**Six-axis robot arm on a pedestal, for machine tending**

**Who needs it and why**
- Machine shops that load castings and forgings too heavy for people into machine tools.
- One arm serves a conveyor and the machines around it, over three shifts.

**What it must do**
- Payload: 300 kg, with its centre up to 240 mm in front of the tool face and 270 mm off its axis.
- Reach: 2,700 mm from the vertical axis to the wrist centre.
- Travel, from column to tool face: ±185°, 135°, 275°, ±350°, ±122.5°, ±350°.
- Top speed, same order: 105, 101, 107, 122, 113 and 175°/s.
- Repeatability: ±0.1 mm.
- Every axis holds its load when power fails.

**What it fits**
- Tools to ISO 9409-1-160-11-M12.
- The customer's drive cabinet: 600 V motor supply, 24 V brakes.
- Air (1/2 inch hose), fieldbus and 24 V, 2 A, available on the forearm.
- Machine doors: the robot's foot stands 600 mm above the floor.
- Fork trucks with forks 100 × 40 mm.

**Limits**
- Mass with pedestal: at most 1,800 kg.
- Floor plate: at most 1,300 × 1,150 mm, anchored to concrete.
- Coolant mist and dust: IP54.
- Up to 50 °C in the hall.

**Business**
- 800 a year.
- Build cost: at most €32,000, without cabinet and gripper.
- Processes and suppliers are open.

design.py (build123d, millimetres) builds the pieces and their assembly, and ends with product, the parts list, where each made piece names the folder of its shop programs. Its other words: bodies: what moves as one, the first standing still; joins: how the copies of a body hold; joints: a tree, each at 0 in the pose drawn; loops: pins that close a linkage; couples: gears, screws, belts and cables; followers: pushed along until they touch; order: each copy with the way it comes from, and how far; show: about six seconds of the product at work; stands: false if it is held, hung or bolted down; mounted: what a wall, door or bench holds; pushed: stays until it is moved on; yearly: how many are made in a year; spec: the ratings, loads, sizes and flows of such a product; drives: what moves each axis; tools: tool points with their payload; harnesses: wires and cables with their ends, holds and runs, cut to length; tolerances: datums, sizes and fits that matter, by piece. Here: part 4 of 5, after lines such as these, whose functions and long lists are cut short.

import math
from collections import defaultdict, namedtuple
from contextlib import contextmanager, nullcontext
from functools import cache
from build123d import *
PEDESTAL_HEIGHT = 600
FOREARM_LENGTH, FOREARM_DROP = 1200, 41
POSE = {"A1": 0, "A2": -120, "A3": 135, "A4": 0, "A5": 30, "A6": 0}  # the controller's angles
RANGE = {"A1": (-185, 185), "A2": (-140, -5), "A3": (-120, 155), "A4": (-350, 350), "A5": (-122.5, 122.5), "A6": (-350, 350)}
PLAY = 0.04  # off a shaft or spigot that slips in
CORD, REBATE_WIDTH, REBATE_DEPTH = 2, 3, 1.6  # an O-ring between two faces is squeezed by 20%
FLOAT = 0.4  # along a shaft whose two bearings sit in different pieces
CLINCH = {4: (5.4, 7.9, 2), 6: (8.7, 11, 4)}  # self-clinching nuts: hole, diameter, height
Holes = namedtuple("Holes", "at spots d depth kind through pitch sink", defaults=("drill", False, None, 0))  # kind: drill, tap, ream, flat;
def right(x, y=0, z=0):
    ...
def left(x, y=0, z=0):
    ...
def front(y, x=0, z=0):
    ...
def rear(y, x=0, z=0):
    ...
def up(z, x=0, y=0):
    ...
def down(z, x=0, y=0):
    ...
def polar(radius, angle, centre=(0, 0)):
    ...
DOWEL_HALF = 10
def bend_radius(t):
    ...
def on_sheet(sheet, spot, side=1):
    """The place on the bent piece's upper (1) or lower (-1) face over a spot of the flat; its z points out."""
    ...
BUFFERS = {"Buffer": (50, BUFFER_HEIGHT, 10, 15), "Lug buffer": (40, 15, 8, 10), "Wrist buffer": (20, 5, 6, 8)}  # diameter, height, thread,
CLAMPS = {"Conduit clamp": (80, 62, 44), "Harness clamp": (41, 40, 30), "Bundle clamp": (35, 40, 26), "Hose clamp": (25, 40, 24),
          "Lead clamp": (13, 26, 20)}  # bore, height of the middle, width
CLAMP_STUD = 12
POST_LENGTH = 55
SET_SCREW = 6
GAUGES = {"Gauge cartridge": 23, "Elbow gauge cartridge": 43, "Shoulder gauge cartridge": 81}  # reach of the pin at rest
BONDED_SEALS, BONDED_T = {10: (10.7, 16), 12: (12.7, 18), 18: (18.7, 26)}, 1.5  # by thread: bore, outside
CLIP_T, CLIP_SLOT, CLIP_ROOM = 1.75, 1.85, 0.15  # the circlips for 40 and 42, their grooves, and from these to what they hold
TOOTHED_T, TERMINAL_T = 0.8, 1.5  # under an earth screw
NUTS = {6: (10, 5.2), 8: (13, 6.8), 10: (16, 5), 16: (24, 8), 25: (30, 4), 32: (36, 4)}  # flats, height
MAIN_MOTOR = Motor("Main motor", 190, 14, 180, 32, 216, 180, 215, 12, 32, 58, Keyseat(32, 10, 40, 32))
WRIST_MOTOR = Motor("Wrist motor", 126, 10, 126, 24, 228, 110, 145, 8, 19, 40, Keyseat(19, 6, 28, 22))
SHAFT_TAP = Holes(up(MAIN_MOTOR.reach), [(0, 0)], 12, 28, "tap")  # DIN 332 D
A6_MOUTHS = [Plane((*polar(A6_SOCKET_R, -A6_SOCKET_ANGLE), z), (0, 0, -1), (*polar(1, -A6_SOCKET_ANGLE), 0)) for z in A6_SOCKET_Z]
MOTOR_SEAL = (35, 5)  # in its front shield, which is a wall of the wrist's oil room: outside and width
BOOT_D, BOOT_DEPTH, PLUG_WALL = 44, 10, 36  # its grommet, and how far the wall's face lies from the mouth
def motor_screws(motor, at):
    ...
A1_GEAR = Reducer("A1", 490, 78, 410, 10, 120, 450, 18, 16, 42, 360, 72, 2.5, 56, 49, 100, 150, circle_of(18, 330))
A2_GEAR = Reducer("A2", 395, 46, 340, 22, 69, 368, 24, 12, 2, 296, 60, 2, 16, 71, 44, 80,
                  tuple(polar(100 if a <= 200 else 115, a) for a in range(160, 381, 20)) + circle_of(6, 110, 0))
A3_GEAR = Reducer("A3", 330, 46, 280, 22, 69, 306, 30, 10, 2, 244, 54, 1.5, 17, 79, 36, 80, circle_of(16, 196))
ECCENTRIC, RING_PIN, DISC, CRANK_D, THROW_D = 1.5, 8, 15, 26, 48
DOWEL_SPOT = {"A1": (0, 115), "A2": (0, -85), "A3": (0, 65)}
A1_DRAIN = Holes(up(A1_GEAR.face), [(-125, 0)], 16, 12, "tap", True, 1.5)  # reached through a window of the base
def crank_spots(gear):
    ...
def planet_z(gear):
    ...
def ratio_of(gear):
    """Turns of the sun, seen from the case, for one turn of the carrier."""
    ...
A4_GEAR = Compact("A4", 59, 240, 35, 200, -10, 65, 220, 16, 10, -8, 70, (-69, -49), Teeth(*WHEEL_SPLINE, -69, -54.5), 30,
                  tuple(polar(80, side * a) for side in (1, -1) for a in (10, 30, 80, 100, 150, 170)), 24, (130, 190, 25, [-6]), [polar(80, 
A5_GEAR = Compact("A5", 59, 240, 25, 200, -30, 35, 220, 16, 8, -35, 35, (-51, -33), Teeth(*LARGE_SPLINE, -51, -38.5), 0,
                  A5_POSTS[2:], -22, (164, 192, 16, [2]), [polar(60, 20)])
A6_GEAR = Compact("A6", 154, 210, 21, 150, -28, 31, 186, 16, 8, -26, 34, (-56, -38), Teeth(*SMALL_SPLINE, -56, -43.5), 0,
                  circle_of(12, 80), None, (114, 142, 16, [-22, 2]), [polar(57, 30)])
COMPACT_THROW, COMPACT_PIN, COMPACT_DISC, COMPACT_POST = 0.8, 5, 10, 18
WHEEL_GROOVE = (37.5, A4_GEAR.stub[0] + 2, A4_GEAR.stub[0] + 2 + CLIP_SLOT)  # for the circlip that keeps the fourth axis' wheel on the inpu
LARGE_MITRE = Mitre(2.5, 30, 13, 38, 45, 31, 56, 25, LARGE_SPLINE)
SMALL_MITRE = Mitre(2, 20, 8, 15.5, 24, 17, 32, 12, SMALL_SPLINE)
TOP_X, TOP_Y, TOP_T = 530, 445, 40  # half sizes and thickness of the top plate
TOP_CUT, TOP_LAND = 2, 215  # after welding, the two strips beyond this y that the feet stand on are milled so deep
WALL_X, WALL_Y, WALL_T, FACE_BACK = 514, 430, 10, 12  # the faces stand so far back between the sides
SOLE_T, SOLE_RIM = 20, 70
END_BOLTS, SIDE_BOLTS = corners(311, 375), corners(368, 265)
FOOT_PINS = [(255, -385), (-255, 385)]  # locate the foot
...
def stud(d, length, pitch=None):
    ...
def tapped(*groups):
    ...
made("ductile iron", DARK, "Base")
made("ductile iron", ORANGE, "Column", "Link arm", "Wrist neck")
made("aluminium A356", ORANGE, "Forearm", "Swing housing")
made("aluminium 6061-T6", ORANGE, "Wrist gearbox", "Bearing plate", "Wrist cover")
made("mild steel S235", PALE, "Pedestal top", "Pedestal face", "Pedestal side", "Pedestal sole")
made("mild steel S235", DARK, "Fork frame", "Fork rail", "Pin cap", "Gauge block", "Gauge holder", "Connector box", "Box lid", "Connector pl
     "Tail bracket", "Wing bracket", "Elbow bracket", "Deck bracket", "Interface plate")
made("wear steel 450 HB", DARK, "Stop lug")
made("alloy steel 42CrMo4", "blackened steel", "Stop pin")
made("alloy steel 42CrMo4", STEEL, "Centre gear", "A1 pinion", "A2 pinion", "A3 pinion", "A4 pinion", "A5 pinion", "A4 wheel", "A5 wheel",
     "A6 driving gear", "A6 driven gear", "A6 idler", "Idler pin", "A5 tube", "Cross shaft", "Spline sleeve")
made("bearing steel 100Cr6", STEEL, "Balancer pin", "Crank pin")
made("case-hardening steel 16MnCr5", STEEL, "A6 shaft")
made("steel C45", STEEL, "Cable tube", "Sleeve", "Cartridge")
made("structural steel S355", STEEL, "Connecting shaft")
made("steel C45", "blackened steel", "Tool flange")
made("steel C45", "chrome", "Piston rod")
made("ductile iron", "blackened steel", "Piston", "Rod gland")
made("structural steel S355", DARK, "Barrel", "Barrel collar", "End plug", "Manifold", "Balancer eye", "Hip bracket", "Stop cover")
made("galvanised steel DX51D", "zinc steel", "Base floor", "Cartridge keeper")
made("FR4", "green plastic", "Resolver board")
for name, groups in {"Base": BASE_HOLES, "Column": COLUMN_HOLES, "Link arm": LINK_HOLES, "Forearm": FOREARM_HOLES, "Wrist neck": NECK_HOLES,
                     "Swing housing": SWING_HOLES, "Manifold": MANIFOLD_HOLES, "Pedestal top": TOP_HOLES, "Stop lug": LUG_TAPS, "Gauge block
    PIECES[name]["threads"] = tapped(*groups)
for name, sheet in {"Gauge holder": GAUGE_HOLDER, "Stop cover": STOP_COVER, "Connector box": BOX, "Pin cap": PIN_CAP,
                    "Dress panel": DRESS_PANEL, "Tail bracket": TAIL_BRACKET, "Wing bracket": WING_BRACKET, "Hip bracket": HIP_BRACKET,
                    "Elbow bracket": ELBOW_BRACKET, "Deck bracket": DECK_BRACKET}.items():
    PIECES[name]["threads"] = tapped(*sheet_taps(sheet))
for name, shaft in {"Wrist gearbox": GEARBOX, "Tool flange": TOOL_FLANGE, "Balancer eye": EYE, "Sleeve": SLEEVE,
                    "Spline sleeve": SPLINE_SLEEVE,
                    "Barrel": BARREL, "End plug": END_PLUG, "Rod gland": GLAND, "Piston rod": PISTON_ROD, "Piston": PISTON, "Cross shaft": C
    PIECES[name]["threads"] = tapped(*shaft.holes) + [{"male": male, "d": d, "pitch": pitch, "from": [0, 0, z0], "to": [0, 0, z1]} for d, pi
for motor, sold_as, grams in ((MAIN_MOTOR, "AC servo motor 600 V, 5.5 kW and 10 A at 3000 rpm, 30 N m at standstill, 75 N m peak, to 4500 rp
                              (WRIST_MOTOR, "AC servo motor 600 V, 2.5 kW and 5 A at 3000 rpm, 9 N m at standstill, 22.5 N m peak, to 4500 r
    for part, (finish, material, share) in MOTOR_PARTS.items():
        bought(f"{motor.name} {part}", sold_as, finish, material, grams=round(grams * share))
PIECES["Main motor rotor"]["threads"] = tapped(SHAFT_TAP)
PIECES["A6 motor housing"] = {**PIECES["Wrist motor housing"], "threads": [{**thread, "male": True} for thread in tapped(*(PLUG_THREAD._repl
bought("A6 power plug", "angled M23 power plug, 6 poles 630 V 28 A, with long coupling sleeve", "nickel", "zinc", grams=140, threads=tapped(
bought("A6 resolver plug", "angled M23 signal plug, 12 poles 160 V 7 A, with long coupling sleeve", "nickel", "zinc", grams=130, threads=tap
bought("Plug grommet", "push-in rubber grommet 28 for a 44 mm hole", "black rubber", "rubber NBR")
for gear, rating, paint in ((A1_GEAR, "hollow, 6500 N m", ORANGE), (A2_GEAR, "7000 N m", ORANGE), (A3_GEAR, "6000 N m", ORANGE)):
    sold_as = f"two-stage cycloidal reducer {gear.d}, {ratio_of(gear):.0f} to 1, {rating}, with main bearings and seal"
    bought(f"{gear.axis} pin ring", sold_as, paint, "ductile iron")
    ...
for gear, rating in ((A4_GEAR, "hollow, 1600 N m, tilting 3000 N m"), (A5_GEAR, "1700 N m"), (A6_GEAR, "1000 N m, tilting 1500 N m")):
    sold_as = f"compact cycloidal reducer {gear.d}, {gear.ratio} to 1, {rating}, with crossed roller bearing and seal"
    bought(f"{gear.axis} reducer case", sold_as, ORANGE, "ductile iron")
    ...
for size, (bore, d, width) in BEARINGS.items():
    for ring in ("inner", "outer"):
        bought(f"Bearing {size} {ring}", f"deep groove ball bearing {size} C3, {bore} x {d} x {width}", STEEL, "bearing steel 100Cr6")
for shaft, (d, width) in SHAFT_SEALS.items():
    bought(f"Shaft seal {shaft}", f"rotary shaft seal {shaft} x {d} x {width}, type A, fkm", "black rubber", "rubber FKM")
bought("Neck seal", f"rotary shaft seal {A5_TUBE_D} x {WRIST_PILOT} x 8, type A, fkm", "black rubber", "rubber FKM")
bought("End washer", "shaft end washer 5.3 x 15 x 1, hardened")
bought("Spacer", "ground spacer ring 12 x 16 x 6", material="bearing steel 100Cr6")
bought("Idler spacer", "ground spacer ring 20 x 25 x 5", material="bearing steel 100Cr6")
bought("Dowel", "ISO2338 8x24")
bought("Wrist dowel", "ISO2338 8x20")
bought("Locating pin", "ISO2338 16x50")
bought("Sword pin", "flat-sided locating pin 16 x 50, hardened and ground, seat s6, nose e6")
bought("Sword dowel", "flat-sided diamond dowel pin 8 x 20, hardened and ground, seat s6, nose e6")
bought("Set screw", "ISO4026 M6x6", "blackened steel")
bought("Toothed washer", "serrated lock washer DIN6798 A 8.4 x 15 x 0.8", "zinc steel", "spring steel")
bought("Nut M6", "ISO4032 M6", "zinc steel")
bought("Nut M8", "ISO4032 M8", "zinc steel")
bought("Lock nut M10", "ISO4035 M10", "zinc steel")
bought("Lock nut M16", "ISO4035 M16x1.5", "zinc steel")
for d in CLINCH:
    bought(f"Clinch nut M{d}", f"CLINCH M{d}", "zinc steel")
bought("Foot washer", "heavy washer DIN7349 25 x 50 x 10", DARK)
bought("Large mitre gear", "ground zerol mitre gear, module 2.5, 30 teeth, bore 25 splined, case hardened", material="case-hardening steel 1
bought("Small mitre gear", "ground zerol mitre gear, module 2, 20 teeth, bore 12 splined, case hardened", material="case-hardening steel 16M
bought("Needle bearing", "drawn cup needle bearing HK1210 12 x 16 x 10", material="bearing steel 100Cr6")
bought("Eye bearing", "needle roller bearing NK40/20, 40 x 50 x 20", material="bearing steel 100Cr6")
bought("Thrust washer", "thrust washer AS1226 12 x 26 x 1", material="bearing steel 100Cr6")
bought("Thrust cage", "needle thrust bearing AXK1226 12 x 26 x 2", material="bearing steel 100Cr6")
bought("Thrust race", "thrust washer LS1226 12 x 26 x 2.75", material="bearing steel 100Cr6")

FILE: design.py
bought("Bronze washer", "sintered bronze thrust washer 12 x 20 x 2", "bronze", "sintered bronze")
bought("Circlip", "external circlip DIN471 12 x 1", "blackened steel", "spring steel", flexible=True)
bought("Wheel circlip", f"external circlip DIN471 40 x {CLIP_T}", "blackened steel", "spring steel", flexible=True)
bought("Idler circlip", f"internal circlip DIN472 42 x {CLIP_T}", "blackened steel", "spring steel", flexible=True)
bought("Tube bush", "push-in cable protection bush for a bore of 80", "black plastic", "PA6")
bought("A6 coupling", "shaft coupling, 19 keyed to 12 splined", threads=tapped(*A6_COUPLING.holes))
bought("Sealing cap", "rubber-covered sealing cap 85 x 10", "black rubber", "rubber NBR")
bought("Cover seal", "O-ring 188 x 2, nbr", "black rubber", "rubber NBR")
bought("Oil plug", "taper screw plug DIN906 M16x1.5, steel, hexagon socket 8", "zinc steel", threads=[stud(16, 10, 1.5)])
bought("Wrist oil plug", "taper screw plug DIN906 M10x1, steel, hexagon socket 5", "zinc steel", threads=[stud(10, 8, 1)])
bought("Way plug", "hydraulic screw plug M10x1 with captive nbr seal, 400 bar", "zinc steel", threads=[stud(10, 8, 1)])
for name, (d, height, thread, length) in BUFFERS.items():
    bought(name, f"rubber stop buffer {d} x {height} with M{thread} stud", "black rubber", "rubber NR", threads=[stud(thread, length)])
for name, reach in GAUGES.items():
    bought(name, f"zeroing gauge cartridge M8 with cap, feeler {reach} long", "zinc steel", threads=[stud(8, 8)])
for d, (bore, outside) in BONDED_SEALS.items():
    bought(f"Bonded seal M{d}", f"bonded sealing washer {bore} x {outside} x {BONDED_T}, steel and nbr, 400 bar", "zinc steel", "mild steel S235")
BACKUP_RINGS = {"Back-up ring": (GLAND_GROOVE[0], GLAND_SEAT), "Piston back-up ring": (SPIGOT_D, SPIGOT_GROOVE[0])}
for name, (bore, d) in BACKUP_RINGS.items():
    bought(name, f"slit back-up ring {bore} x {d} x {BACKUP_T}, ptfe", "white plastic", "PTFE", flexible=True)
bought("Accumulator", f"diaphragm accumulator 0.95 l {BURST_BAR} bar, nitrogen at 155 bar, M18x1.5", BLACK, threads=[stud(18, 14, 1.5)])
bought("Bursting disc", f"screw-in bursting disc M10x1, {BURST_BAR} bar", "zinc steel", threads=[stud(10, 9, 1)])
bought("Pressure gauge", "pressure gauge 63, 0 to 400 bar, back entry M10x1", grams=210, threads=[stud(10, 9, 1)])
bought("Fill valve", "hydraulic fill and test coupling 630 bar M10x1 with cap", "zinc steel", threads=[stud(10, 9, 1)])
bought("Breather", "breather filter M6 with cap", "black plastic", "PA6", threads=[stud(6, 6)])
bought("Rod wiper", "metal-cased rod wiper 36 x 44 x 5, nbr", "black rubber", "rubber NBR")
bought("Piston seal", "piston seal 60 x 50 x 8, polyurethane, 400 bar, for one-piece pistons", "blue plastic", "TPU")
bought("Rod seal", "rod seal 36 x 46 x 8, polyurethane, 400 bar", "blue plastic", "TPU")
for name, (bore, _, _) in CLAMPS.items():
    bought(name, f"hinged conduit clamp {bore} with M10 swivel stud", "#2c2e31 plastic", "PA6", threads=[stud(10, CLAMP_STUD)])
bought("Clamp post", "hexagon standoff M10 x 55, male and female", "zinc steel", threads=[stud(10, 14), *tapped(Holes(up(POST_LENGTH), [(0, 0)], 10, 16, "tap"))])
bought("Standoff", "hexagon standoff M3 x 12, male and female", "brass", "brass C360", threads=[stud(3, BOX_T), *tapped(Holes(up(STANDOFF), [(0, 0)], 3, 7, "tap"))])
for d in (25, 32):
    bought(f"Blanking plug {d}", f"blanking plug M{d}x1.5, nickel-plated", "nickel", "brass C360", threads=[stud(d, 8, 1.5)])
    bought(f"Lock nut M{d}", f"gland lock nut M{d}x1.5, nickel-plated", "nickel", "brass C360", threads=tapped(Holes(down(0), [(0, 0)], d, NUTS[d][1], "tap", True, 1.5)))
bought("Grommet", "closed rubber grommet for a 9 mm hole, 3 mm panel", "black rubber", "rubber EPDM")
bought("Foam strip", "self-adhesive closed-cell foam strip 6 x 4", "black rubber", "foam")
for hood, sold_as, grams in ((MOTOR_HOOD, "heavy-duty rectangular connector 24 B, 36 poles 690 V 25 A, crimp contacts to 4 mm2", 420), (SIGNAL_HOOD, "heavy-duty rectangular connector 10 A, 10 poles 250 V 16 A", 130)):
    for part in ("socket", "hood"):
        bought(f"{hood.name} {part}", sold_as, "aluminium", "aluminium A380", grams=grams)
bought("Data socket", "bulkhead data connector M16x1.5, 8 poles, with its plug", "black plastic", "PA6", threads=[stud(16, 16, 1.5)])

for name, code in (("Angle socket", "B"), ("Supply socket", "A")):
    bought(name, f"angled bulkhead socket M16x1.5, M12 {code}-coded, 4 poles 60 V 4 A, with its plug", "black plastic", "PA6", threads=[stud(16, 16, 1.5)])
bought("Board case", "flanged die-cast enclosure 220 x 120 x 55, IP66", "aluminium", "aluminium A380", threads=tapped(CASE_LID_TAPS, BOARD_TAPS))
bought("Case lid", "lid of the die-cast enclosure 220 x 120 with conductive gasket, tapped for 7 glands", "aluminium", "aluminium A380", threads=tapped(GLAND_TAPS))
bought("Screen gland", "EMC cable gland M12x1.5 for 3 to 6.5, IP68", "nickel", "brass C360", threads=[stud(12, GLAND_TAPS.depth, 1.5)])
bought("Air fitting", "bulkhead hose fitting M16x1.5 for 1/2 inch hose", "nickel", "brass C360", threads=[stud(16, 16, 1.5)])
bought("Fieldbus module", "fieldbus input and output module 24 V IP67", "#2c2e31 plastic", "PA6-GF30", grams=220)


# ================================================================ places, joints and order of assembly
BASE = Pos(0, 0, PEDESTAL_HEIGHT)
COLUMN = BASE * Rot(0, 0, -POSE["A1"])
LINK = COLUMN * Pos(0, *SHOULDER) * Rot(-90 - POSE["A2"], 0, 0)
ARM = LINK * Pos(0, *ELBOW) * Rot(90 - POSE["A3"], 0, 0)
ROLL = ARM * front(0, 0, -FOREARM_DROP).location
NECK = ARM * Pos(0, FOREARM_LENGTH, -FOREARM_DROP)
SWING = NECK * Rot(-POSE["A5"], 0, 0)
FLIP = Rot(180, 0, 0)


def on(frame, plane):
    return frame * plane.location


def along(frame, z):
    return frame * Pos(0, 0, z)


def point(frame, x=0, y=0, z=0):
    return [round(v, 3) for v in (frame * Pos(x, y, z)).position]


def way(frame, x=0, y=0, z=1):
    return [round(v, 6) for v in ((frame * Pos(x, y, z)).position - frame.position).normalized()]


def put(piece, body_name, *places):
    """Notes copies of a piece on a body, and gives their names."""
    names = [f"{piece}-{len(PLACES[piece]) + k + 1}" for k in range(len(places))]
    PLACES[piece] += places
    BODIES[body_name] += names
    return names


def step(names, source=None, travel=60):
    ORDER[-1].append({"put": names, "from": source, "travel": travel} if source and ORDER[-1] else {"put": names})
    return names


def fit(piece, body_name, *places, side=1, source=None, travel=60, press=None):
    """Puts copies in as one step, along their own z unless a source is given."""
    names = step(put(piece, body_name, *places), source or way(places[0], z=side), travel)
    if press:
        join(names, press)
    return names[0]


def join(names, other, how="press"):  # keys (P9), dowels (m6) and seals are drawn at their nominal sizes, without their interference
    JOINS.extend([name, other, how] for name in names)


@contextmanager
def aside(name, source, travel):
    """What is fitted inside is built on the bench, and then goes in as one."""
    ORDER.append([])
    yield
    steps = ORDER.pop()
    first = not ORDER[-1]
    ORDER[-1] += [{"group": name, "steps": steps}, {"put": ["@" + name]} if first else {"put": ["@" + name], "from": source, "travel": travel}]


def screws(d, length, body_name, *places):
    """Class 12.9 on reducers and motors; all but the earth screws go in with threadlocker."""
    name = f"Screw M{d}x{length}"
    PIECES[name] = {"bought": f"ISO4762 M{d}x{length}", "finish": "zinc steel" if length <= 16 else "blackened steel"}
    if d > 20:
        bought(name, f"socket cap screw M{d} x {length}, class 10.9", DARK, threads=[stud(d, length)])
    return fit(name, body_name, *places, travel=length + 2)


def over(frame, holes, grip=0):
    """The places above a group of holes."""
    return [on(frame, holes.at) * Pos(u, v, grip) for u, v in holes.spots]


def o_ring(body_name, face, bore):
    """In the rebate under a face."""
    ring_seal(body_name, along(face, -REBATE_DEPTH / 2), bore, CORD)


def ring_seal(body_name, place, bore, cord, side=1, travel=10):
    name = f"O-ring {bore}x{cord}"
    bought(name, f"ORING {bore}x{cord}", "black rubber", "rubber NBR")
    fit(name, body_name, place, side=side, travel=travel)


def set_screw(body_name, hub, tap, d):
    """Its tip bears on a shaft of diameter d."""
    fit("Set screw", body_name, on(hub, left((PLAY - d) / 2 - SET_SCREW, 0, tap.at.origin.Z)), travel=max(12, tap.depth))


def bearing(size, place, inner, outer, side=1, travel=40):
    """inner, outer: the body and the copy that each ring is pressed on or into; an outer ring without a copy floats."""
    rings = [put(f"Bearing {size} {ring}", body_name, place) for ring, (body_name, _) in (("inner", inner), ("outer", outer))]
    step(rings[0] + rings[1], way(place, z=side), travel)
    join(rings[0], inner[1])
    if outer[1]:
        join(rings[1], outer[1])


def sword_dowel(body_name, face, spot, copy):
    """Clocks a joint about its pilot: pressed into the face, with its nose free toward the pilot's axis."""
    fit("Sword dowel", body_name, on(face, Plane((*spot, DOWEL_HALF), (*spot, 0), DOWNWARD)), side=-1, travel=12, press=copy)


def hinge(name, parent, frame, moves=None):
    JOINTS.append({"name": name, "type": "hinge", "on": parent, "moves": moves or name, "at": point(frame), "axis": way(frame)})
    if name in RANGE:
        JOINTS[-1]["range"] = [end - POSE[name] for end in RANGE[name]]
        JOINTS[-1]["after"] = {other: 0 for other in RANGE if other != name}  # their drives hold the other axes


def couple(follows, drive, ratio, between, **more):
    """Between parallel axes, ratio counts with both pointing the same way."""
    a, b = (Vector(next(joint["axis"] for joint in JOINTS if joint["name"] == name)) for name in (follows, drive))
    COUPLES.append({"follows": follows, "drive": drive, "ratio": -ratio if a.dot(b) < -0.5 else ratio, "between": between, **more})


def meshed(frame, count, mate, mate_count, contact=None):
    """Turns frame so that a gap of its gear takes the mate's tooth; contact is a point where mitre gears touch."""
    def toward(place, spot):
        local = Plane(place).to_local_coords(Vector(contact or spot))
        return math.degrees(math.atan2(local.Y, local.X))

    return frame * Rot(0, 0, (toward(frame, mate.position) - (180 - toward(mate, frame.position) * mate_count) / count) % (360 / count))


def mitred(frame, mate, gear):
    return meshed(frame, gear.count, mate, gear.count, frame.position + Vector(way(frame)) + Vector(way(mate)))


def fit_motor(motor, place, shaft, body_name, rotor_body, housing=None):
    """shaft: place, turned as the rotor stands. Gives stator and rotor."""
    names = [*put(f"{motor.name} stator", body_name, place), *put(f"{motor.name} rotor", rotor_body, shaft), *put(housing or f"{motor.name} housing", body_name, place),
             *put(f"{motor.name} bearing", body_name, along(place, -22), along(place, -156)),
             *put(f"{motor.name} brake", body_name, place), *put(f"{motor.name} resolver", body_name, place)]
    return step(names)[:2]


def fit_reducer(gear, case, place, sun, case_body, carrier_body, sense):
    """case, place, sun: where case, carrier and sun stand. sense: 1 where the joint turns the carrier, -1 where it turns the case."""
    axis, seats = gear.axis, [along(place, gear.discs - 1) * FLIP, along(place, gear.discs + 2 * DISC + 2)]
    pin = Plane(place).to_local_coords(Vector(point(case, gear.ring)))
    phase = gear.pins * math.degrees(math.atan2(pin.Y, pin.X))  # of the cranks
    names = [*put(f"{axis} pin ring", case_body, case), *put(f"{axis} carrier", carrier_body, place), *put(f"{axis} bearing outer", case_body, *seats),
             *put(f"{axis} bearing inner", carrier_body, *seats), *put(f"{axis} lip seal", case_body, along(place, gear.face - 8) * FLIP)]
    for k, spot in enumerate(crank_spots(gear), 1):
        name, crank = f"{axis} crank {k}", place * Pos(*spot)
        names += put(f"{axis} crank", name, crank * Rot(0, 0, phase)) + put(f"{axis} planet", name, meshed(along(crank, planet_z(gear)), gear.planet, sun, gear.sun))
        hinge(name, carrier_body, along(crank, gear.discs - 12))
    for k, side in enumerate((1, -1)):
        name, throw = f"{axis} disc {k + 1}", place * Pos(*polar(side * ECCENTRIC, phase), gear.discs + k * (DISC + 1))
        names += put(f"{axis} cycloid disc", name, throw * Rot(0, 0, 180 * k))
        hinge(name, f"{axis} crank 1", throw * Pos(*crank_spots(gear)[0], DISC / 2))
        couple(name, axis, sense * gear.pins, [names[-1], names[sense > 0]], unit=True)
    for k in (1, 2, 3):
        couple(f"{axis} crank {k}", f"{axis} disc 1", -1, [f"{axis} crank-{k}", f"{axis} cycloid disc-1"], unit=True)
    step(names, way(place), 80)


def fit_compact(gear, place, shaft, case_body, output_body, case=None):
    """Given a place of its own, the case turns and the output stands."""
    axis, drive = gear.axis, gear.axis + " input"
    names = [*put(f"{axis} reducer case", case_body, case or place), *put(f"{axis} reducer output", output_body, place),
             *put(f"{axis} reducer input", drive, shaft), *put(f"{axis} reducer bearing", case_body, *(along(place, start) for start in gear.rings[3]))]
    hinge(drive, output_body if case else case_body, along(place, (gear.discs or 0) - 4))
    for k, side in enumerate((1, -1) if gear.discs else ()):
        name = f"{axis} disc {k + 1}"
        throw = Pos(Vector(way(shaft, side, 0, 0)) * COMPACT_THROW) * along(place, gear.discs + k * (COMPACT_DISC + 1))
        names += put(f"{axis} reducer disc", name, throw * Rot(0, 0, 180 * k))
        hinge(name, drive, along(throw, COMPACT_DISC / 2))
        couple(name, axis, (-1 if case else 1) * (gear.ratio + 1), [names[-1], names[0 if case else 1]], unit=True)
    if gear.discs:
        couple(drive, f"{axis} disc 1", -1 if case else -gear.ratio / (gear.ratio + 1), [names[2], names[4]], unit=True)
    else:
        couple(drive, axis, -gear.ratio, [names[2], names[1]], unit=True)
    return names


def fit_cartridge(name, place, shaft, body_name, housing):
    with aside(name + " cartridge", way(place), 110):
        cartridge = fit("Cartridge", body_name, place, press=housing)
        fit("Shaft seal 16", body_name, along(place, CROSS_SEAL[1]), travel=25, press=cartridge)
        cross = fit("Cross shaft", name, shaft, travel=75)
        bearing("6001", along(place, SMALL_MITRE.back), (name, cross), (body_name, None), -1)
        bearing("6001", along(place, CARTRIDGE_END - 8), (name, cross), (body_name, None))
        fit("Spacer", name, along(shaft, CARTRIDGE_END))
        gear = fit("Small mitre gear", name, shaft, side=-1, press=cross)
    hinge(name, body_name, along(place, CARTRIDGE_END - 4))
    return gear


hinge("A1", "base", on(BASE, down(COLUMN_FOOT - 33)), "column")
hinge("A2", "column", on(LINK, left(CASE_X + 42)), "link arm")
hinge("A3", "link arm", on(ARM, left(CASE_X + 42)), "forearm")
hinge("A4", "forearm", along(ROLL, A4_SEAT + 10), "neck")
hinge("A5", "neck", on(NECK, left(A5_SEAT - 10)), "swing")
hinge("A6", "swing", on(SWING, front(A6_SEAT + 10)), "flange")
UPWARD, DOWNWARD = [0, 0, 1], [0, 0, -1]
MOTORS = {"A1": on(COLUMN, A1_MOTOR_FACE) * FLIP * Rot(0, 0, 180), "A2": on(COLUMN, right(A2_MOTOR_X, *SHOULDER)) * Rot(0, 0, 90),
          "A3": on(ARM, right(A3_MOTOR_X)) * Rot(0, 0, 180), "A6": along(ROLL, GEARBOX_BACK),
          **{axis: ROLL * Pos(*spot, FOREARM_BACK) * Rot(0, 0, 180) for axis, spot in SHAFT_SPOTS.items()}}
DRIVEN_BY = {}

# ---------------------------------------------------------------- pedestal
fit("Pedestal sole", "base", Location())
for piece, plane in (("Pedestal face", rear(WALL_T + FACE_BACK - WALL_Y, 0, SOLE_T)), ("Pedestal side", right(WALL_X - WALL_T, 0, SOLE_T))):
    walls = step(put(piece, "base", plane.location, Rot(0, 0, 180) * plane.location), UPWARD)
    join(walls, "Pedestal sole-1", "weld")  # MIG fillet welds
    join(walls, "Pedestal top-1", "weld")
for wall in ("Pedestal face-1", "Pedestal face-2"):
    join(["Pedestal side-1", "Pedestal side-2"], wall, "weld")  # in stitches
fit("Pedestal top", "base", along(BASE, TOP_CUT - TOP_T))

# ---------------------------------------------------------------- first axis
with aside("first axis", UPWARD, 100):
    fit_reducer(A1_GEAR, on(COLUMN, down(COLUMN_FOOT)), on(BASE, down(COLUMN_FOOT)), BASE * FLIP, "column", "base", -1)
    with aside("cable tube", DOWNWARD, 230):
        fit("Cable tube", "base", BASE, press="A1 carrier-1")
        ring_seal("base", along(BASE, sum(TUBE_GROOVE[1:]) / 2), TUBE_GROOVE[0], TUBE_CORD, travel=190)
    with aside("centre gear", UPWARD, 110):
        fit("Centre gear", "A1 sun", BASE)
        for z, side in ((A1_SUN.z0, -1), (A1_WHEEL.z1 - 13, 1)):
            bearing("6818", along(BASE, z), ("base", "Cable tube-1"), ("A1 sun", "Centre gear-1"), side)
    with aside("column", UPWARD, 110):
        fit("Column", "column", COLUMN)
        fit("Shaft seal 90", "column", on(COLUMN, down(GEAR_ROOF + 12)), travel=90, press="Column-1")
        o_ring("column", on(COLUMN, down(COLUMN_FOOT)), A1_GEAR.body)
    ring = over(COLUMN, A1_CASE_TAPS, A1_GEAR.flange)
    screws(16, 100, "column", *(place for place in ring if place.position.Y <= 200))
    LUG = along(COLUMN, COLUMN_FOOT - A1_GEAR.flange - STOP_LUG.t)
    fit("Stop lug", "column", LUG, side=-1)
    for seat in LUG_TAPS:
        fit("Lug buffer", "column", *over(LUG, seat), travel=15)
    screws(16, 120, "column", *(along(place, STOP_LUG.t) for place in ring if place.position.Y > 200))
    fit("Oil plug", "base", *over(on(BASE, down(COLUMN_FOOT)), A1_DRAIN), travel=15)
    for mouth in (up(COLUMN_FLOOR), down(TUBE_FOOT)):
        fit("Tube bush", "base", on(BASE, mouth), travel=25, press="Cable tube-1")
    with aside("base", DOWNWARD, 120):
        fit("Base", "base", BASE)
        sword_dowel("base", along(BASE, BASE_TOP), (0, -DOWEL_SPOT["A1"][1]), "Base-1")
    screws(16, 55, "base", *over(BASE, BASE_SCREWS))
    fit("Base floor", "base", on(BASE, FLOOR_TAPS.at), travel=20)
    screws(6, 10, "base", *over(BASE, FLOOR_TAPS, BASE_FLOOR.t))
    for piece, (x, y) in zip(("Locating pin", "Sword pin"), FOOT_PINS):  # the second is free along the line between them
        fit(piece, "base", on(BASE, Plane((x, y, FOOT_T - 50), (x, y, 0), UPWARD)), side=-1, press="Base-1")
hinge("A1 sun", "base", along(BASE, A1_WHEEL.z1 - 6))
couple("A1 sun", "A1 crank 1", -A1_GEAR.planet / A1_GEAR.sun, ["Centre gear-1", "A1 planet-1"])
for k, side in enumerate((BASE, BASE * Rot(0, 0, 180)), 1):
    with aside(f"fork pocket {k}", way(side, 1, 0, 0), 250):
        rail = fit("Fork rail", "base", along(side, FOOT_T))
        join(step(put("Fork frame", "base", on(side, rear(-FORK_Y)), on(side, rear(FORK_Y + FORK_T))), UPWARD), rail, "weld")
screws(12, 35, "base", *over(BASE, FORK_TAPS, FORK_T), *over(BASE, FORK_END_TAPS, FORK_T))
fit("Foot washer", "base", *(BASE * Pos(*spot, BOLT_SEAT) for spot in END_BOLTS))
screws(24, 80, "base", *(BASE * Pos(*spot, BOLT_SEAT + 10) for spot in END_BOLTS))
screws(24, 70, "base", *(BASE * Pos(*spot, BOLT_SEAT) for spot in SIDE_BOLTS))
fit("Stop pin", "A1 stop", BASE * Pos(0, STOP_Y, BASE_TOP), travel=30)
BLOCK = along(BASE, TOWER_TOP + STOP_COVER.t)
with aside("stop cover", UPWARD, 15):
    fit("Stop cover", "base", along(BASE, TOWER_TOP))
    fit("Gauge block", "base", BLOCK)
    screws(6, 30, "base", *(BLOCK * Pos(*spot, GAUGE_BLOCK.t) for spot in BLOCK_SCREWS))
screws(12, 25, "base", *over(BASE, TOWER_TAPS, STOP_COVER.t))
fit("Dowel", "base", *over(BASE, TOWER_DOWELS, -TOWER_DOWELS.depth), travel=30, press="Base-1")
fit("Gauge cartridge", "base", *over(BLOCK, A1_GAUGE), travel=25)
JOINTS.append({"name": "A1 stop", "type": "slide", "on": "base", "moves": "A1 stop", "at": point(BASE, 0, STOP_Y, BASE_TOP), "axis": [1, 0, 0], "range": [-STOP_TRAVEL, STOP_TRAVEL]})


def fit_main_motor(axis, pinion, draw_screw, body_name, shaft, travel):
    place = MOTORS[axis]
    with aside(axis + " drive", way(place, z=-1), travel):
        DRIVEN_BY[axis] = fit_motor(MAIN_MOTOR, place, shaft, body_name, axis + " motor")
        fit(axis + " pinion", axis + " motor", shaft)
        sealed = pinion is not A1_PINION  # the cup lies outside the oil room
        if sealed:
            fit("Bonded seal M12", axis + " motor", *over(shaft, pinion.holes[0]), travel=10)
        screws(SHAFT_TAP.d, draw_screw, axis + " motor", *over(shaft, pinion.holes[0], BONDED_T * sealed))
    screws(12, 30, body_name, *over(place, motor_screws(MAIN_MOTOR, down(0)), MAIN_MOTOR.lip))
    hinge(axis + " motor", body_name, along(place, -14))


o_ring("column", on(COLUMN, A1_MOTOR_FACE), MAIN_MOTOR.spigot)
fit_main_motor("A1", A1_PINION, 30, "column", meshed(MOTORS["A1"], A1_TEETH.count, BASE, A1_WHEEL.count), 300)
A1_RATIO = ratio_of(A1_GEAR) * A1_WHEEL.count / A1_TEETH.count
# The motors of A1 to A3 sit on the side of the reducer's case and the wheels that they drive on that of its carrier,
# so the ratios of their couples include the joint's own turn beside that of the teeth
couple("A1 motor", "A1 sun", -A1_RATIO / (ratio_of(A1_GEAR) - 1), ["A1 pinion-1", "Centre gear-1"])

# ---------------------------------------------------------------- second and third axis
A2_PLACE, A3_PLACE = on(LINK, right(CASE_X)), on(LINK, right(CASE_X, *ELBOW))
fit("Shaft seal 45", "column", along(A2_PLACE, -95), travel=120, press="Column-1")
o_ring("column", on(COLUMN, A2_FACE), A2_GEAR.body)
fit_reducer(A2_GEAR, on(COLUMN, A2_FACE), A2_PLACE, MOTORS["A2"], "column", "link arm", 1)
screws(12, 65, "column", *over(COLUMN, A2_CASE_TAPS, A2_GEAR.flange))
with aside("link arm", [1, 0, 0], 120):
    fit("Link arm", "link arm", LINK)
    for place, gear in ((A2_PLACE, A2_GEAR), (A3_PLACE, A3_GEAR)):
        sword_dowel("link arm", on(place, down(gear.face)), (0, -DOWEL_SPOT[gear.axis][1]), "Link arm-1")
    for seat in A2_BUFFERS:
        fit("Buffer", "link arm", *over(LINK, seat), travel=25)
screws(16, 60, "link arm", *over(LINK, A2_SCREWS))
fit_main_motor("A2", A2_PINION, 80, "column", MOTORS["A2"], 300)
with aside("forearm", [-1, 0, 0], 120):
    fit("Forearm", "forearm", ARM)
    fit("Shaft seal 30", "forearm", along(A3_PLACE, -67), travel=90, press="Forearm-1")
    o_ring("forearm", on(ARM, A3_FACE), A3_GEAR.body)
    fit_reducer(A3_GEAR, on(ARM, A3_FACE), A3_PLACE, MOTORS["A3"], "forearm", "link arm", -1)
    screws(10, 65, "forearm", *over(ARM, A3_CASE_TAPS, A3_GEAR.flange))
    for seat in A3_BUFFERS:
        fit("Buffer", "forearm", *over(ARM, seat), travel=25)
    fit("Elbow gauge cartridge", "forearm", *over(ARM, FOREARM_GAUGE[1]), travel=45)
screws(16, 60, "link arm", *over(LINK, A3_SCREWS))
fit_main_motor("A3", A3_PINION, 120, "forearm", MOTORS["A3"], 190)
for gear in (A2_GEAR, A3_GEAR):
    couple(gear.axis + " motor", gear.axis + " crank 1", -ratio_of(gear) / gear.pins, [gear.axis + " pinion-1", gear.axis + " planet-1"])

# ---------------------------------------------------------------- wrist
APEX = along(ROLL, FOREARM_LENGTH) * FLIP  # the two mitre gears on the nested shafts
A5_PLACE, A6_PLACE = on(NECK, left(A5_SEAT)), on(SWING, front(A6_SEAT))
REAR_CROSS = mitred(on(NECK, right(0)), APEX, SMALL_MITRE)

IDLER_PLACE = meshed(on(SWING, right(0, IDLER_Y)), IDLER.count, REAR_CROSS, SPUR.count)
FRONT_CROSS = meshed(on(SWING, right(0, CROSS_Y)), SPUR.count, IDLER_PLACE, IDLER.count)
A5_MITRE, A6_MITRE = mitred(on(NECK, left(0)), APEX, LARGE_MITRE), mitred(on(SWING, front(CROSS_Y)), FRONT_CROSS, SMALL_MITRE)
PINIONS = {axis: meshed(ROLL * Pos(*spot), PINION_TEETH, ROLL, WHEEL_TEETH) for axis, spot in SHAFT_SPOTS.items()}
FORWARD, BACKWARD = way(ROLL), way(ROLL, z=-1)
sword_dowel("forearm", on(ARM, NOSE_DOWEL.at), *NOSE_DOWEL.spots, "Forearm-1")
with aside("wrist", FORWARD, 320):
    fit("Wrist neck", "neck", NECK)
    fit("Shaft seal 28", "neck", along(on(NECK, NECK_SEALS[1].at), NECK_SEALS[1].floor), travel=150, press="Wrist neck-1")
    with aside("nested shafts", FORWARD, 520):
        fit("A5 tube", "A5 tube", ROLL)
        for place in (along(ROLL, TUBE_START + TUBE_SOCKET) * FLIP, along(ROLL, TUBE_END - TUBE_SOCKET)):
            fit("Shaft seal 12", "A5 tube", place, travel=20, press="A5 tube-1")
        fit("Needle bearing", "A5 tube", along(ROLL, A5_TUBE.blank.inside[0][1]), side=-1, press="A5 tube-1")
        fit("Needle bearing", "A5 tube", along(ROLL, TUBE_END - 10), press="A5 tube-1")
        bearing("6005", along(APEX, LARGE_MITRE.back), ("A5 tube", "A5 tube-1"), ("neck", "Wrist neck-1"), -1)
        fit("Large mitre gear", "A5 tube", APEX, side=-1, press="A5 tube-1")
        fit("A6 shaft", "A6 shaft", ROLL, travel=420)
        fit("Bronze washer", "A6 shaft", along(ROLL, CLIP_GROOVE[2]), side=-1)
        fit("Circlip", "A6 shaft", along(ROLL, CLIP_GROOVE[2] - 1), side=-1)
        fit("Thrust washer", "A5 tube", along(ROLL, TUBE_END))
        fit("Thrust cage", "A5 tube", along(ROLL, TUBE_END + THRUST_STACK["Thrust washer"]))
        fit("Thrust race", "A6 shaft", along(APEX, SMALL_MITRE.back), side=-1)
        fit("Small mitre gear", "A6 shaft", APEX, side=-1, press="A6 shaft-1")
    fit("Sealing cap", "neck", on(NECK, front(NECK_MOUTH - 10)), press="Wrist neck-1")
    fit("Neck seal", "neck", along(on(NECK, NECK_SEALS[0].at), NECK_SEALS[0].floor), travel=220, press="Wrist neck-1")
    ring_seal("neck", on(NECK, rear(NECK_BACK + REBATE_DEPTH / 2)), WRIST_PILOT, CORD, travel=200)
    sword_dowel("neck", on(NECK, NECK_DOWELS[0].at), *NECK_DOWELS[0].spots, "Wrist neck-1")
    step(fit_compact(A4_GEAR, along(ROLL, A4_SEAT), along(ROLL, A4_SEAT), "forearm", "neck"), BACKWARD, 220)
    for side in (1, -1):  # in under the neck's head from above and from below
        screws(10, 35, "neck", *(place for place, spot in zip(over(NECK, NECK_SCREWS), NECK_SCREWS.spots) if spot[1] * side < 0))
        ORDER[-1][-1] = {"put": ORDER[-1][-1]["put"], "path": [[37 * v for v in FORWARD], [120 * v for v in way(NECK, z=side)]]}
    with aside("bearing plate", BACKWARD, 140):
        fit("Bearing plate", "forearm", ROLL)
        fit("Wrist dowel", "forearm", over(ROLL, PLATE_DOWELS, -DOWEL_HALF)[0], travel=12, press="Bearing plate-1")
        sword_dowel("forearm", on(ROLL, PLATE_DOWELS.at), PLATE_DOWELS.spots[1], "Bearing plate-1")
        o_ring("forearm", along(ROLL, A4_SEAT), A4_GEAR.body)
    fit("A4 wheel", "A4 input", ROLL, side=-1, travel=90, press="A4 reducer input-1")
    fit("Wheel circlip", "A4 input", along(ROLL, A4_SEAT + WHEEL_GROOVE[2] - CLIP_T), side=-1)
    with aside("wrist gearbox", BACKWARD, 110):  # flange sealant, which is no piece, shuts its joint with the plate
        fit("Wrist gearbox", "forearm", ROLL)
        for axis, pinion in PINIONS.items():
            fit("Shaft seal 20", "forearm", along(pinion, GEARBOX_FLOOR - 20), travel=90, press="Wrist gearbox-1")
            with aside(axis + " pinion", FORWARD, 170):  # with both bearings on it, it slides into the warmed gearbox
                journal = (axis + " motor", fit(axis + " pinion", axis + " motor", pinion))
                bearing("6004", along(pinion, GEARBOX_FLOOR - 12), journal, ("forearm", "Wrist gearbox-1"), -1, travel=110)
                bearing("6002", along(pinion, GEARBOX_JOINT - FLOAT), journal, ("forearm", None))
        bearing("6008", along(ROLL, GEARBOX_FLOOR - 15), ("A5 wheel", "A5 wheel-1"), ("forearm", "Wrist gearbox-1"), travel=90)
        fit("A5 wheel", "A5 wheel", ROLL, travel=90)
    screws(8, 90, "forearm", *over(ROLL, UNIT_SCREWS, A4_SEAT + A4_GEAR.flange - GEARBOX_JOINT))
    o_ring("forearm", on(ROLL, down(GEARBOX_BACK)), WRIST_MOTOR.spigot)
    with aside("A6 drive", BACKWARD, 110):
        DRIVEN_BY["A6"] = fit_motor(WRIST_MOTOR, MOTORS["A6"], MOTORS["A6"], "forearm", "A6 motor", "A6 motor housing")
        fit("Shaft seal 22", "forearm", along(MOTORS["A6"], -MOTOR_SEAL[1]), press="A6 motor housing-1")
        fit("A6 coupling", "A6 motor", MOTORS["A6"])
        set_screw("A6 motor", MOTORS["A6"], A6_COUPLING.holes[0], WRIST_MOTOR.shaft)
    screws(8, 25, "forearm", *over(MOTORS["A6"], motor_screws(WRIST_MOTOR, down(0)), WRIST_MOTOR.lip))
screws(10, 180, "forearm", *over(ARM, NOSE_TAPS, A4_SEAT + A4_GEAR.flange - FOREARM_NOSE))
for axis, pinion in PINIONS.items():
    rotor, sleeves = axis + " motor", [along(pinion, z) for z in SLEEVE_Z]
    with aside(axis + " drive", BACKWARD, 960):
        DRIVEN_BY[axis] = fit_motor(WRIST_MOTOR, MOTORS[axis], along(pinion, FOREARM_BACK), "forearm", rotor)
        with aside(axis + " connecting shaft", FORWARD, 60):  # TIG welded all round on mandrels, then straightened and balanced
            shaft = fit("Connecting shaft", rotor, pinion)
            join([fit("Sleeve", rotor, sleeves[0], side=-1), fit("Spline sleeve", rotor, sleeves[1])], shaft, "weld")
        set_screw(rotor, sleeves[0], SLEEVE.holes[0], WRIST_MOTOR.shaft)
    screws(8, 25, "forearm", *over(MOTORS[axis], motor_screws(WRIST_MOTOR, down(0)), WRIST_MOTOR.lip))
    hinge(rotor, "forearm", along(pinion, GEARBOX_FLOOR - 6))

for seat in A5_BUFFERS:
    fit("Wrist buffer", "neck", *over(NECK, seat), travel=12)
o_ring("neck", on(NECK, left(-NECK_X)), NECK_BORE)
fit("Swing housing", "swing", SWING, source=way(A6_PLACE), travel=240)
sword_dowel("neck", on(NECK, NECK_DOWELS[1].at), *NECK_DOWELS[1].spots, "Wrist neck-1")
with aside("A5 reducer", way(A5_PLACE), 110):
    step(fit_compact(A5_GEAR, A5_PLACE, along(A5_MITRE, -A5_SEAT), "swing", "neck", on(SWING, left(A5_SEAT))))
    fit("Large mitre gear", "A5 input", A5_MITRE, side=-1, press="A5 reducer input-1")
screws(10, 80, "neck", *over(NECK, NECK_TAPS, A5_GEAR.out1 - A5_GEAR.out0 - 6))
REAR_MITRE = fit_cartridge("A6 rear cross", on(NECK, right(0)), REAR_CROSS, "neck", "Wrist neck-1")
FRONT_MITRE = fit_cartridge("A6 front cross", on(SWING, right(0, CROSS_Y)), FRONT_CROSS, "swing", "Swing housing-1")
fit("Cartridge keeper", "swing", on(SWING, KEEPER_TAPS.at), travel=30)
screws(6, 12, "swing", *over(SWING, KEEPER_TAPS, CARTRIDGE_KEEPER.t))
fit("Shaft seal 55", "swing", on(SWING, right(FORK_GAP)), press="Swing housing-1")
bearing("6010", on(NECK, right(CARTRIDGE_END - 16)), ("neck", "Cartridge-1"), ("swing", "Swing housing-1"), travel=60)
screws(8, 40, "swing", *over(SWING, A5_CASE_TAPS, A5_GEAR.flange))  # once both cheeks stand on their bearings
for gear_name, body_name, shaft_body, place in (("A6 driving gear", "A6 spur", "A6 rear cross", REAR_CROSS), ("A6 driven gear", "A6 front cross", "A6 front cross", FRONT_CROSS)):
    fit(gear_name, body_name, place)
    fit("End washer", shaft_body, along(place, SPUR.z1))
    screws(5, 10, shaft_body, along(place, SPUR.z1 + 1))
with aside("idler", way(IDLER_PLACE), 60):
    fit("A6 idler", "A6 idler", IDLER_PLACE)
    bearing("6004", along(IDLER_PLACE, IDLER_SEAT), ("swing", "Idler pin-1"), ("A6 idler", "A6 idler-1"))
    fit("Idler circlip", "A6 idler", along(IDLER_PLACE, IDLER_GROOVE[1]))
    fit("Idler pin", "swing", IDLER_PLACE, press="Swing housing-1")
    fit("Idler spacer", "swing", along(IDLER_PLACE, CHEEK_FLOOR), side=-1)
with aside("wrist cover", way(REAR_CROSS), 40):
    fit("Wrist cover", "swing", on(SWING, right(CHEEK_X)))
    fit("Cover seal", "swing", on(SWING, right(CHEEK_X)), side=-1, travel=10)
    bearing("6804", on(SWING, right(CHEEK_X)), ("A6 spur", "A6 driving gear-1"), ("swing", "Wrist cover-1"), -1)
screws(6, 16, "swing", *over(SWING, COVER_TAPS, COVER_T - 5))
o_ring("swing", A6_PLACE, A6_GEAR.body)
with aside("A6 reducer", way(A6_PLACE), 90):
    step(fit_compact(A6_GEAR, A6_PLACE, along(A6_MITRE, A6_SEAT - CROSS_Y), "swing", "flange"))
    LAST_MITRE = fit("Small mitre gear", "A6 input", A6_MITRE, side=-1, press="A6 reducer input-1")
screws(8, 35, "swing", *over(SWING, A6_CASE_TAPS, A6_GEAR.flange))
FLANGE_PLACE, FLANGE_DOWEL = along(A6_PLACE, A6_GEAR.out1), TOOL_FLANGE.holes[-1]
with aside("tool flange", way(FLANGE_PLACE), 60):
    fit("Tool flange", "flange", FLANGE_PLACE)
    sword_dowel("flange", on(FLANGE_PLACE, FLANGE_DOWEL.at), *FLANGE_DOWEL.spots, "Tool flange-1")
screws(10, 25, "flange", *over(FLANGE_PLACE, FLANGE_SCREWS))

hinge("A5 tube", "neck", along(APEX, LARGE_MITRE.back + 6))
hinge("A5 wheel", "forearm", along(ROLL, GEARBOX_FLOOR - 7))
hinge("A6 spur", "swing", on(SWING, right(CHEEK_X + 3)))
hinge("A6 idler", "swing", along(IDLER_PLACE, IDLER_SEAT + 6))
hinge("A6 shaft", "neck", along(APEX, SMALL_MITRE.back + 11))
hinge("A6 motor", "forearm", along(MOTORS["A6"], -14))
couple("A4 motor", "A4 input", -WHEEL_TEETH / PINION_TEETH, ["A4 pinion-1", "A4 wheel-1"])
couple("A5 tube", "A5 input", -1, ["Large mitre gear-1", "Large mitre gear-2"])
couple("A5 motor", "A5 wheel", -WHEEL_TEETH / PINION_TEETH, ["A5 pinion-1", "A5 wheel-1"])
couple("A6 front cross", "A6 input", -1, [FRONT_MITRE, LAST_MITRE])
couple("A6 idler", "A6 front cross", -SPUR.count / IDLER.count, ["A6 idler-1", "A6 driven gear-1"])
couple("A6 spur", "A6 idler", -IDLER.count / SPUR.count, ["A6 driving gear-1", "A6 idler-1"])
couple("A6 shaft", "A6 rear cross", -1, ["Small mitre gear-1", REAR_MITRE])
LOOPS.append({"between": ["A5 tube", "A5 wheel"], "at": point(ROLL, 12, 0, TUBE_START + 8), "axis": FORWARD})
LOOPS.append({"between": ["A6 shaft", "A6 motor"], "at": point(ROLL, 5.5, 0, A6_SPLINES[0].z0 + 7), "axis": FORWARD})
LOOPS.append({"between": ["A6 spur", "A6 rear cross"], "at": point(REAR_CROSS, 5.5, 0, SPUR.z0 + 7), "axis": way(REAR_CROSS)})

# ---------------------------------------------------------------- counterbalance
REAR_PIN, FRONT_PIN = Vector(point(COLUMN, BALANCER_X, *PIVOT)), Vector(point(LINK, BALANCER_X, -CRANK))
PULL = (FRONT_PIN - REAR_PIN).normalized()
CYLINDER, ROD = (Plane(pin, Vector(1, 0, 0).cross(PULL), PULL).location for pin in (REAR_PIN, FRONT_PIN))
MANIFOLD, PISTON_PLACE = along(CYLINDER, MANIFOLD_Z) * Rot(0, 0, 180), along(ROD, PISTON_Z)
with aside("counterbalance", [0, *polar(1, 160)], 500):
    fit("Barrel", "cylinder", CYLINDER)
    join([fit("Manifold", "cylinder", MANIFOLD, travel=90)], "Barrel-1", "weld")  # a fillet weld round each side
    join([fit("Barrel collar", "cylinder", CYLINDER, side=-1, travel=250)], "Barrel-1", "weld")
    join([fit("End plug", "cylinder", CYLINDER, side=-1)], "Barrel-1", "weld")  # a 6 mm fillet weld, once the bore is honed
    with aside("piston rod", way(ROD), 350):
        fit("Piston rod", "rod", ROD)
        with aside("piston", way(ROD, z=-1), 60):
            fit("Piston", "rod", PISTON_PLACE)
            fit("Piston back-up ring", "rod", along(PISTON_PLACE, SPIGOT_GROOVE[1]), travel=12)
            ring_seal("rod", along(PISTON_PLACE, (sum(SPIGOT_GROOVE[1:]) + BACKUP_T) / 2), SPIGOT_D - 0.5, CORD)
            fit("Piston seal", "rod", along(PISTON_PLACE, PISTON_GROOVE[1]), side=-1, travel=22)
        set_screw("rod", PISTON_PLACE, PISTON_LOCK, 24 + PLAY)
    with aside("rod gland", way(ROD), 260):
        join([fit("Rod gland", "cylinder", CYLINDER)], "Barrel-1", "glue")  # threadlocker
        fit("Rod seal", "cylinder", along(CYLINDER, ROD_GROOVE[1]), side=-1)
        fit("Rod wiper", "cylinder", along(CYLINDER, GLAND.blank.inside[-1][1]), press="Rod gland-1")
        fit("Back-up ring", "cylinder", along(CYLINDER, GLAND_GROOVE[2] - BACKUP_T), side=-1, travel=12)
        ring_seal("cylinder", along(CYLINDER, (sum(GLAND_GROOVE[1:]) - BACKUP_T) / 2), round(GLAND_GROOVE[0]), GLAND_CORD, -1)
    for body_name, frame, side in (("cylinder", CYLINDER, -1), ("rod", ROD, 1)):
        place = on(frame, Plane((0, 0, 0), (0, 0, -side), (0, -1, 0)))
        eye = fit("Balancer eye", body_name, place, source=way(frame, z=side))
        fit("Set screw", body_name, *over(place, EYE_LOCK, 12 + SET_SCREW - EYE_WIDTH / 2), travel=16)
        for half in (place, place * FLIP):  # packed with grease
            fit("Eye bearing", body_name, along(half, 0.5), press=eye)
            fit("Shaft seal 40", body_name, along(half, EYE_WIDTH / 2) * FLIP, side=-1, press=eye)
    for piece, port in (("Accumulator", FLASK_PORTS), *SIDE_PORTS.items()):
        fit(f"Bonded seal M{port.d}", "cylinder", *over(MANIFOLD, port), travel=10)
        fit(piece, "cylinder", *over(MANIFOLD, port, BONDED_T), travel=20)
    for port in WAY_PLUGS:
        fit("Way plug", "cylinder", *over(MANIFOLD, port), travel=20)
    fit("Breather", "cylinder", *over(CYLINDER, BREATHER_TAP), travel=10)
ORDER[-1][-1]["turn"] = {"at": list(FRONT_PIN), "axis": [-1, 0, 0], "angle": 25}  # front eye first, then the rear end is lowered
PIN_HEADS = {"column": on(COLUMN, right(BALANCER_X + EYE_WIDTH / 2 + 1, *PIVOT)), "link arm": on(LINK, right(PIN_SEAT_X, -CRANK))}
fit("Balancer pin", "column", PIN_HEADS["column"], travel=150)
fit("Crank pin", "link arm", PIN_HEADS["link arm"], travel=150, press="Link arm-1")
ORDER[-1].append({"put": put("Pin cap", "link arm", along(PIN_HEADS["link arm"], -PIN_LENGTH - PIN_CAP.t)), "path": [[0, 0, -105], [300, 0, 0]]})
for body_name, head in PIN_HEADS.items():
    screws(10, 130, body_name, along(head, PIN_HEAD))
hinge("balancer", "column", on(COLUMN, right(BALANCER_X, *PIVOT)), "cylinder")
JOINTS.append({"name": "stroke", "type": "slide", "on": "cylinder", "moves": "rod", "at": point(CYLINDER, z=BARREL_Z[1]), "axis": way(CYLINDER)})
LOOPS.append({"between": ["rod", "link arm"], "at": list(FRONT_PIN), "axis": [1, 0, 0]})

# ---------------------------------------------------------------- oil plugs and zeroing cartridges
for piece, body_name, frame, ports in (("Oil plug", "column", COLUMN, COLUMN_OIL), ("Oil plug", "forearm", ARM, FOREARM_OIL), ("Oil plug", "forearm", ROLL, GEARBOX_OIL),
                                       ("Wrist oil plug", "swing", SWING, SWING_OIL), ("Wrist oil plug", "neck", NECK, [*NECK_OIL, NECK_DRAIN])):
    for port in ports:
        fit(piece, body_name, *over(frame, port), travel=15)
HOLDER = on(SWING, HOLDER_TAPS.at)
fit("Gauge holder", "swing", HOLDER)
screws(6, 30, "swing", *over(SWING, HOLDER_TAPS, GAUGE_HOLDER.t))
for piece, body_name, place in (("Shoulder gauge cartridge", "column", *over(COLUMN, COLUMN_GAUGE[1])), ("Gauge cartridge", "neck", *over(NECK, A4_GAUGE)),
                                ("Gauge cartridge", "swing", *over(SWING, A5_GAUGE)), ("Gauge cartridge", "swing", HOLDER * on_sheet(GAUGE_HOLDER, GAUGE_HOLDER.taps[0]))):
    fit(piece, body_name, place, travel=GAUGES[piece] + 2)

# ---------------------------------------------------------------- brackets and clamps
HOLDS = {}


def clamp(name, piece, body_name, place, turned_by):
    place = place * Rot(0, 0, turned_by)
    HOLDS[name] = {"by": fit(piece, body_name, place, travel=CLAMP_STUD + 1), "at": point(place, z=CLAMPS[piece][1]), "along": way(place, 1, 0, 0)}


def locked_clamp(name, piece, body_name, place, turned_by):
    clamp(name, piece, body_name, place, turned_by)
    fit("Lock nut M10", body_name, along(place, -BRACKET_T) * FLIP, travel=8)


def fit_sheet(piece, sheet, body_name, place, side):
    """With its clinch nuts, on its upper (1) or lower (-1) face."""
    name = fit(piece, body_name, place, travel=15)
    for nut in sheet.nuts:
        fit(f"Clinch nut M{nut[2]}", body_name, place * on_sheet(sheet, nut, side), travel=5, press=name)


def bracket(piece, sheet, body_name, place, d, length, count, side=-1):
    with aside(piece.lower(), way(place), 15) if sheet.nuts else nullcontext():
        fit_sheet(piece, sheet, body_name, place, side)
    screws(d, length, body_name, *(place * on_sheet(sheet, hole) for hole in sheet.holes[:count]))
    return place

TAIL = bracket("Tail bracket", TAIL_BRACKET, "column", on(COLUMN, TAIL_TAPS.at), 10, 20, 2)
WING = bracket("Wing bracket", WING_BRACKET, "column", along(TAIL, BRACKET_T), 8, 20, 2)
fit("Nut M8", "column", *(TAIL * Pos(*spot) * FLIP for spot in WING_SCREWS), travel=10)
HIP = bracket("Hip bracket", HIP_BRACKET, "column", on(COLUMN, HIP_TAPS.at), 8, 16, 2)
CROOK = bracket("Elbow bracket", ELBOW_BRACKET, "link arm", on(LINK, ELBOW_TAPS.at), 8, 16, 2)
DECK = bracket("Deck bracket", DECK_BRACKET, "forearm", on(ARM, DECK_TAPS.at), 8, 25, 4)
SHELF = bracket("Interface plate", INTERFACE_PLATE, "forearm", on(ARM, SHELF_TAPS.at), 8, 16, 2)
screws(6, 8, "column", TAIL * on_sheet(TAIL_BRACKET, TAIL_BRACKET.taps[-1]))
for name, piece, place in zip(("duct", "dress duct"), ("Bundle clamp", "Hose clamp"), over(BASE, DUCT_TAPS, -DUCT_TAPS.depth)):
    clamp(name, piece, "base", place * FLIP, 90)
fit("Clamp post", "column", *over(COLUMN, HOOD_TAP), travel=16)
clamp("hood", "Harness clamp", "column", *over(COLUMN, HOOD_TAP, POST_LENGTH), 90)
clamp("cuff", "Conduit clamp", "column", *over(COLUMN, CUFF_TAP), -100)
locked_clamp("hip", "Harness clamp", "column", HIP * on_sheet(HIP_BRACKET, HIP_BRACKET.taps[1], -1), -58)
fit("Clamp post", "link arm", *over(LINK, POST_TAP))
clamp("shoulder", "Harness clamp", "link arm", *over(LINK, POST_TAP, POST_LENGTH), 90)
locked_clamp("elbow", "Harness clamp", "link arm", CROOK * on_sheet(ELBOW_BRACKET, ELBOW_BRACKET.taps[0]), 111)
clamp("deck", "Harness clamp", "forearm", DECK * on_sheet(DECK_BRACKET, DECK_BRACKET.taps[0]), 65)
clamp("crest", "Harness clamp", "forearm", *over(ARM, CREST_TAP), 90)
clamp("leads", "Lead clamp", "forearm", *over(ARM, LEAD_TAP), 140)
locked_clamp("tail", "Conduit clamp", "column", TAIL * on_sheet(TAIL_BRACKET, TAIL_BRACKET.taps[0]), -30)
locked_clamp("wing", "Conduit clamp", "column", WING * on_sheet(WING_BRACKET, WING_BRACKET.taps[0]), -15)
locked_clamp("dress hip", "Conduit clamp", "column", HIP * on_sheet(HIP_BRACKET, HIP_BRACKET.taps[0], -1), 90)
for name, place, angle in zip(("riser foot", "riser head"), over(LINK, RISER_TAPS), (108, 65)):
    clamp(name, "Conduit clamp", "link arm", place, angle)
clamp("dress deck", "Conduit clamp", "forearm", DECK * on_sheet(DECK_BRACKET, DECK_BRACKET.taps[1]), 60)


def bulkhead(piece, body_name, place):
    name = fit(piece, body_name, place, travel=20)
    fit("Lock nut M16", body_name, along(place, -BOX_T) * FLIP, travel=16)
    return name, place


def blank_off(d, frame, spots):
    fit(f"Blanking plug {d}", "base", *(frame * Pos(*spot, BOX_T) for spot in spots), travel=10)
    fit(f"Lock nut M{d}", "base", *(frame * Pos(*spot) * FLIP for spot in spots), travel=10)


MODULE = SHELF * on_sheet(INTERFACE_PLATE, tuple((Vector(MODULE_SCREWS[0]) + Vector(MODULE_SCREWS[1])) / 2))
fit("Fieldbus module", "forearm", MODULE, travel=10)
screws(4, 12, "forearm", *(along(SHELF * on_sheet(INTERFACE_PLATE, spot), 6) for spot in MODULE_SCREWS))
ARM_SOCKETS = [bulkhead(piece, "forearm", SHELF * on_sheet(INTERFACE_PLATE, spot) * Rot(0, 0, -70)) for piece, spot in zip(("Angle socket", "Supply socket"), SHELF_SOCKETS)]
A6_PLUGS = {name: on(MOTORS["A6"], mouth) * Rot(0, 0, angle) for name, mouth, angle in zip(("A6 power", "A6 resolver"), A6_MOUTHS, (0, -35))}
for name, place in A6_PLUGS.items():  # they are pulled before the wrist comes off
    with aside(name + " plug", way(place), 60):
        fit(name + " plug", "forearm", place)
        fit("Plug grommet", "forearm", along(place, PLUG_WALL), side=-1, press="Forearm-1")
ARM_AIR = bulkhead("Air fitting", "forearm", SHELF * on_sheet(INTERFACE_PLATE, SHELF_AIR))


# ---------------------------------------------------------------- earth screws and connector box
def earth_screw(place, body_name="base"):
    """On a patch without paint, and without threadlocker. Gives the screw and the place of its ring terminal."""
    fit("Toothed washer", body_name, place, travel=10)
    return screws(8, 16, body_name, along(place, TOOTHED_T + TERMINAL_T)), along(place, TOOTHED_T)


ARM_BONDS = [earth_screw(place, body_name) for body_name, frame, groups in (("column", COLUMN, COLUMN_BONDS), ("link arm", LINK, [LINK_BONDS]), ("forearm", ARM, [FOREARM_BOND]))
             for taps in groups for place in over(frame, taps)]
BOX_PLACE = bracket("Connector box", BOX, "base", on(BASE, BOX_TAPS.at), 8, 16, 4, side=1)
CASE = BOX_PLACE * Pos(*BOARD_SPOT, BOX_T + STANDOFF)
BOARD = along(CASE, CASE_BOSS)
LID, PLATE, PANEL = (on(BASE, rear(BOX_FACE + k * BOX_T)) for k in (1, 0, -1))
BONDS = [earth_screw(place) for place in over(BASE, BOND_TAPS, BOX_T)]
fit("Standoff", "base", *(CASE * Pos(*spot, -STANDOFF) for spot in CASE_EARS))
fit("Board case", "base", CASE, travel=180)
screws(3, 8, "base", *(CASE * Pos(*spot, CASE_WALL) for spot in CASE_EARS))
fit("Resolver board", "base", BOARD, travel=180)
screws(3, 6, "base", *(BOARD * Pos(*spot, BOARD_T) for spot in BOARD_HOLES))
with aside("case lid", way(CASE), 45):  # it slides down the cables, and then the glands are drawn up
    fit("Case lid", "base", CASE)
    fit("Screen gland", "base", *over(CASE, GLAND_TAPS), travel=10)
for k, place in enumerate(over(CASE, GLAND_TAPS), 1):
    HOLDS[f"gland {k}"] = {"by": f"Screen gland-{k}", "at": point(place, z=(GLAND_HEIGHT - GLAND_TAPS.depth) / 2), "along": way(place), "after": "@case lid"}
screws(4, 12, "base", *over(CASE, CASE_LID_TAPS, CASE_TOP - CASE_RIM))
LID_STUD = LID * Pos(*LID_EARTH, -CLINCH[6][2]) * FLIP
HOODS = {MOTOR_HOOD: LID * Pos(*MOTOR_SOCKET, BOX_T), SIGNAL_HOOD: PANEL * Pos(*SIGNAL_SOCKET, BOX_T)}
with aside("box lid", way(LID), 60):
    fit_sheet("Box lid", BOX_LID, "base", LID, -1)
    screws(6, 16, "base", LID * Pos(*LID_EARTH, BOX_T))
    screws(4, 10, "base", *(LID * Pos(*spot, BOX_T) for spot in SPARE_SCREWS))
    fit("Nut M6", "base", along(LID_STUD, TERMINAL_T), travel=10)
    blank_off(32, LID, LID_BLANKS)
    blank_off(25, LID, [SPARE_BLANK])
    with aside("connector plate", way(LID), 20):
        fit_sheet("Connector plate", CONNECTOR_PLATE, "base", PLATE, -1)
        blank_off(25, PLATE, PLATE_BLANKS)
    with aside("dress panel", way(LID), 20):
        fit("Dress panel", "base", PANEL)
        blank_off(32, PANEL, PANEL_BLANKS)
        join([fit("Grommet", "base", PANEL * Pos(*GROMMET[:2], BOX_T), travel=10)], "Dress panel-1", "snap")
    screws(6, 12, "base", *(PLATE * Pos(*spot, BOX_T) for spot in PLATE_SCREWS[:2]), *(PANEL * Pos(*spot, BOX_T) for spot in PANEL_SCREWS))
    screws(6, 16, "base", *(PANEL * Pos(*spot, BOX_T) for spot in PLATE_SCREWS[2:]))
    join([fit("Foam strip", "base", LID * Pos(0, BOX_BACK[2][1] + bend_radius(BOX_T) + BOX_T / 2) * FLIP, travel=10)], "Box lid-1", "glue")
    for hood, place in HOODS.items():
        step(put(hood.name + " socket", "base", place) + put(hood.name + " hood", "base", place), way(place))
        screws(hood.screw, 2 * hood.screw + 2, "base", *(place * Pos(*spot, 4) for spot in hood.screws))
    BOX_DATA = bulkhead("Data socket", "base", LID * Pos(*DATA_SOCKET, BOX_T))
    BOX_BUS = bulkhead("Data socket", "base", PANEL * Pos(*BUS_SOCKET, BOX_T))
    BOX_AIR = bulkhead("Air fitting", "base", PLATE * Pos(*AIR_INLET, BOX_T))
for pair in (LID_SCREWS[:2], LID_SCREWS[2:]):
    screws(6, 12, "base", *(LID * on_sheet(BOX_LID, spot) for spot in pair))
EARTH_SCREW, EARTH = earth_screw(on(BASE, EARTH_FACE.at))
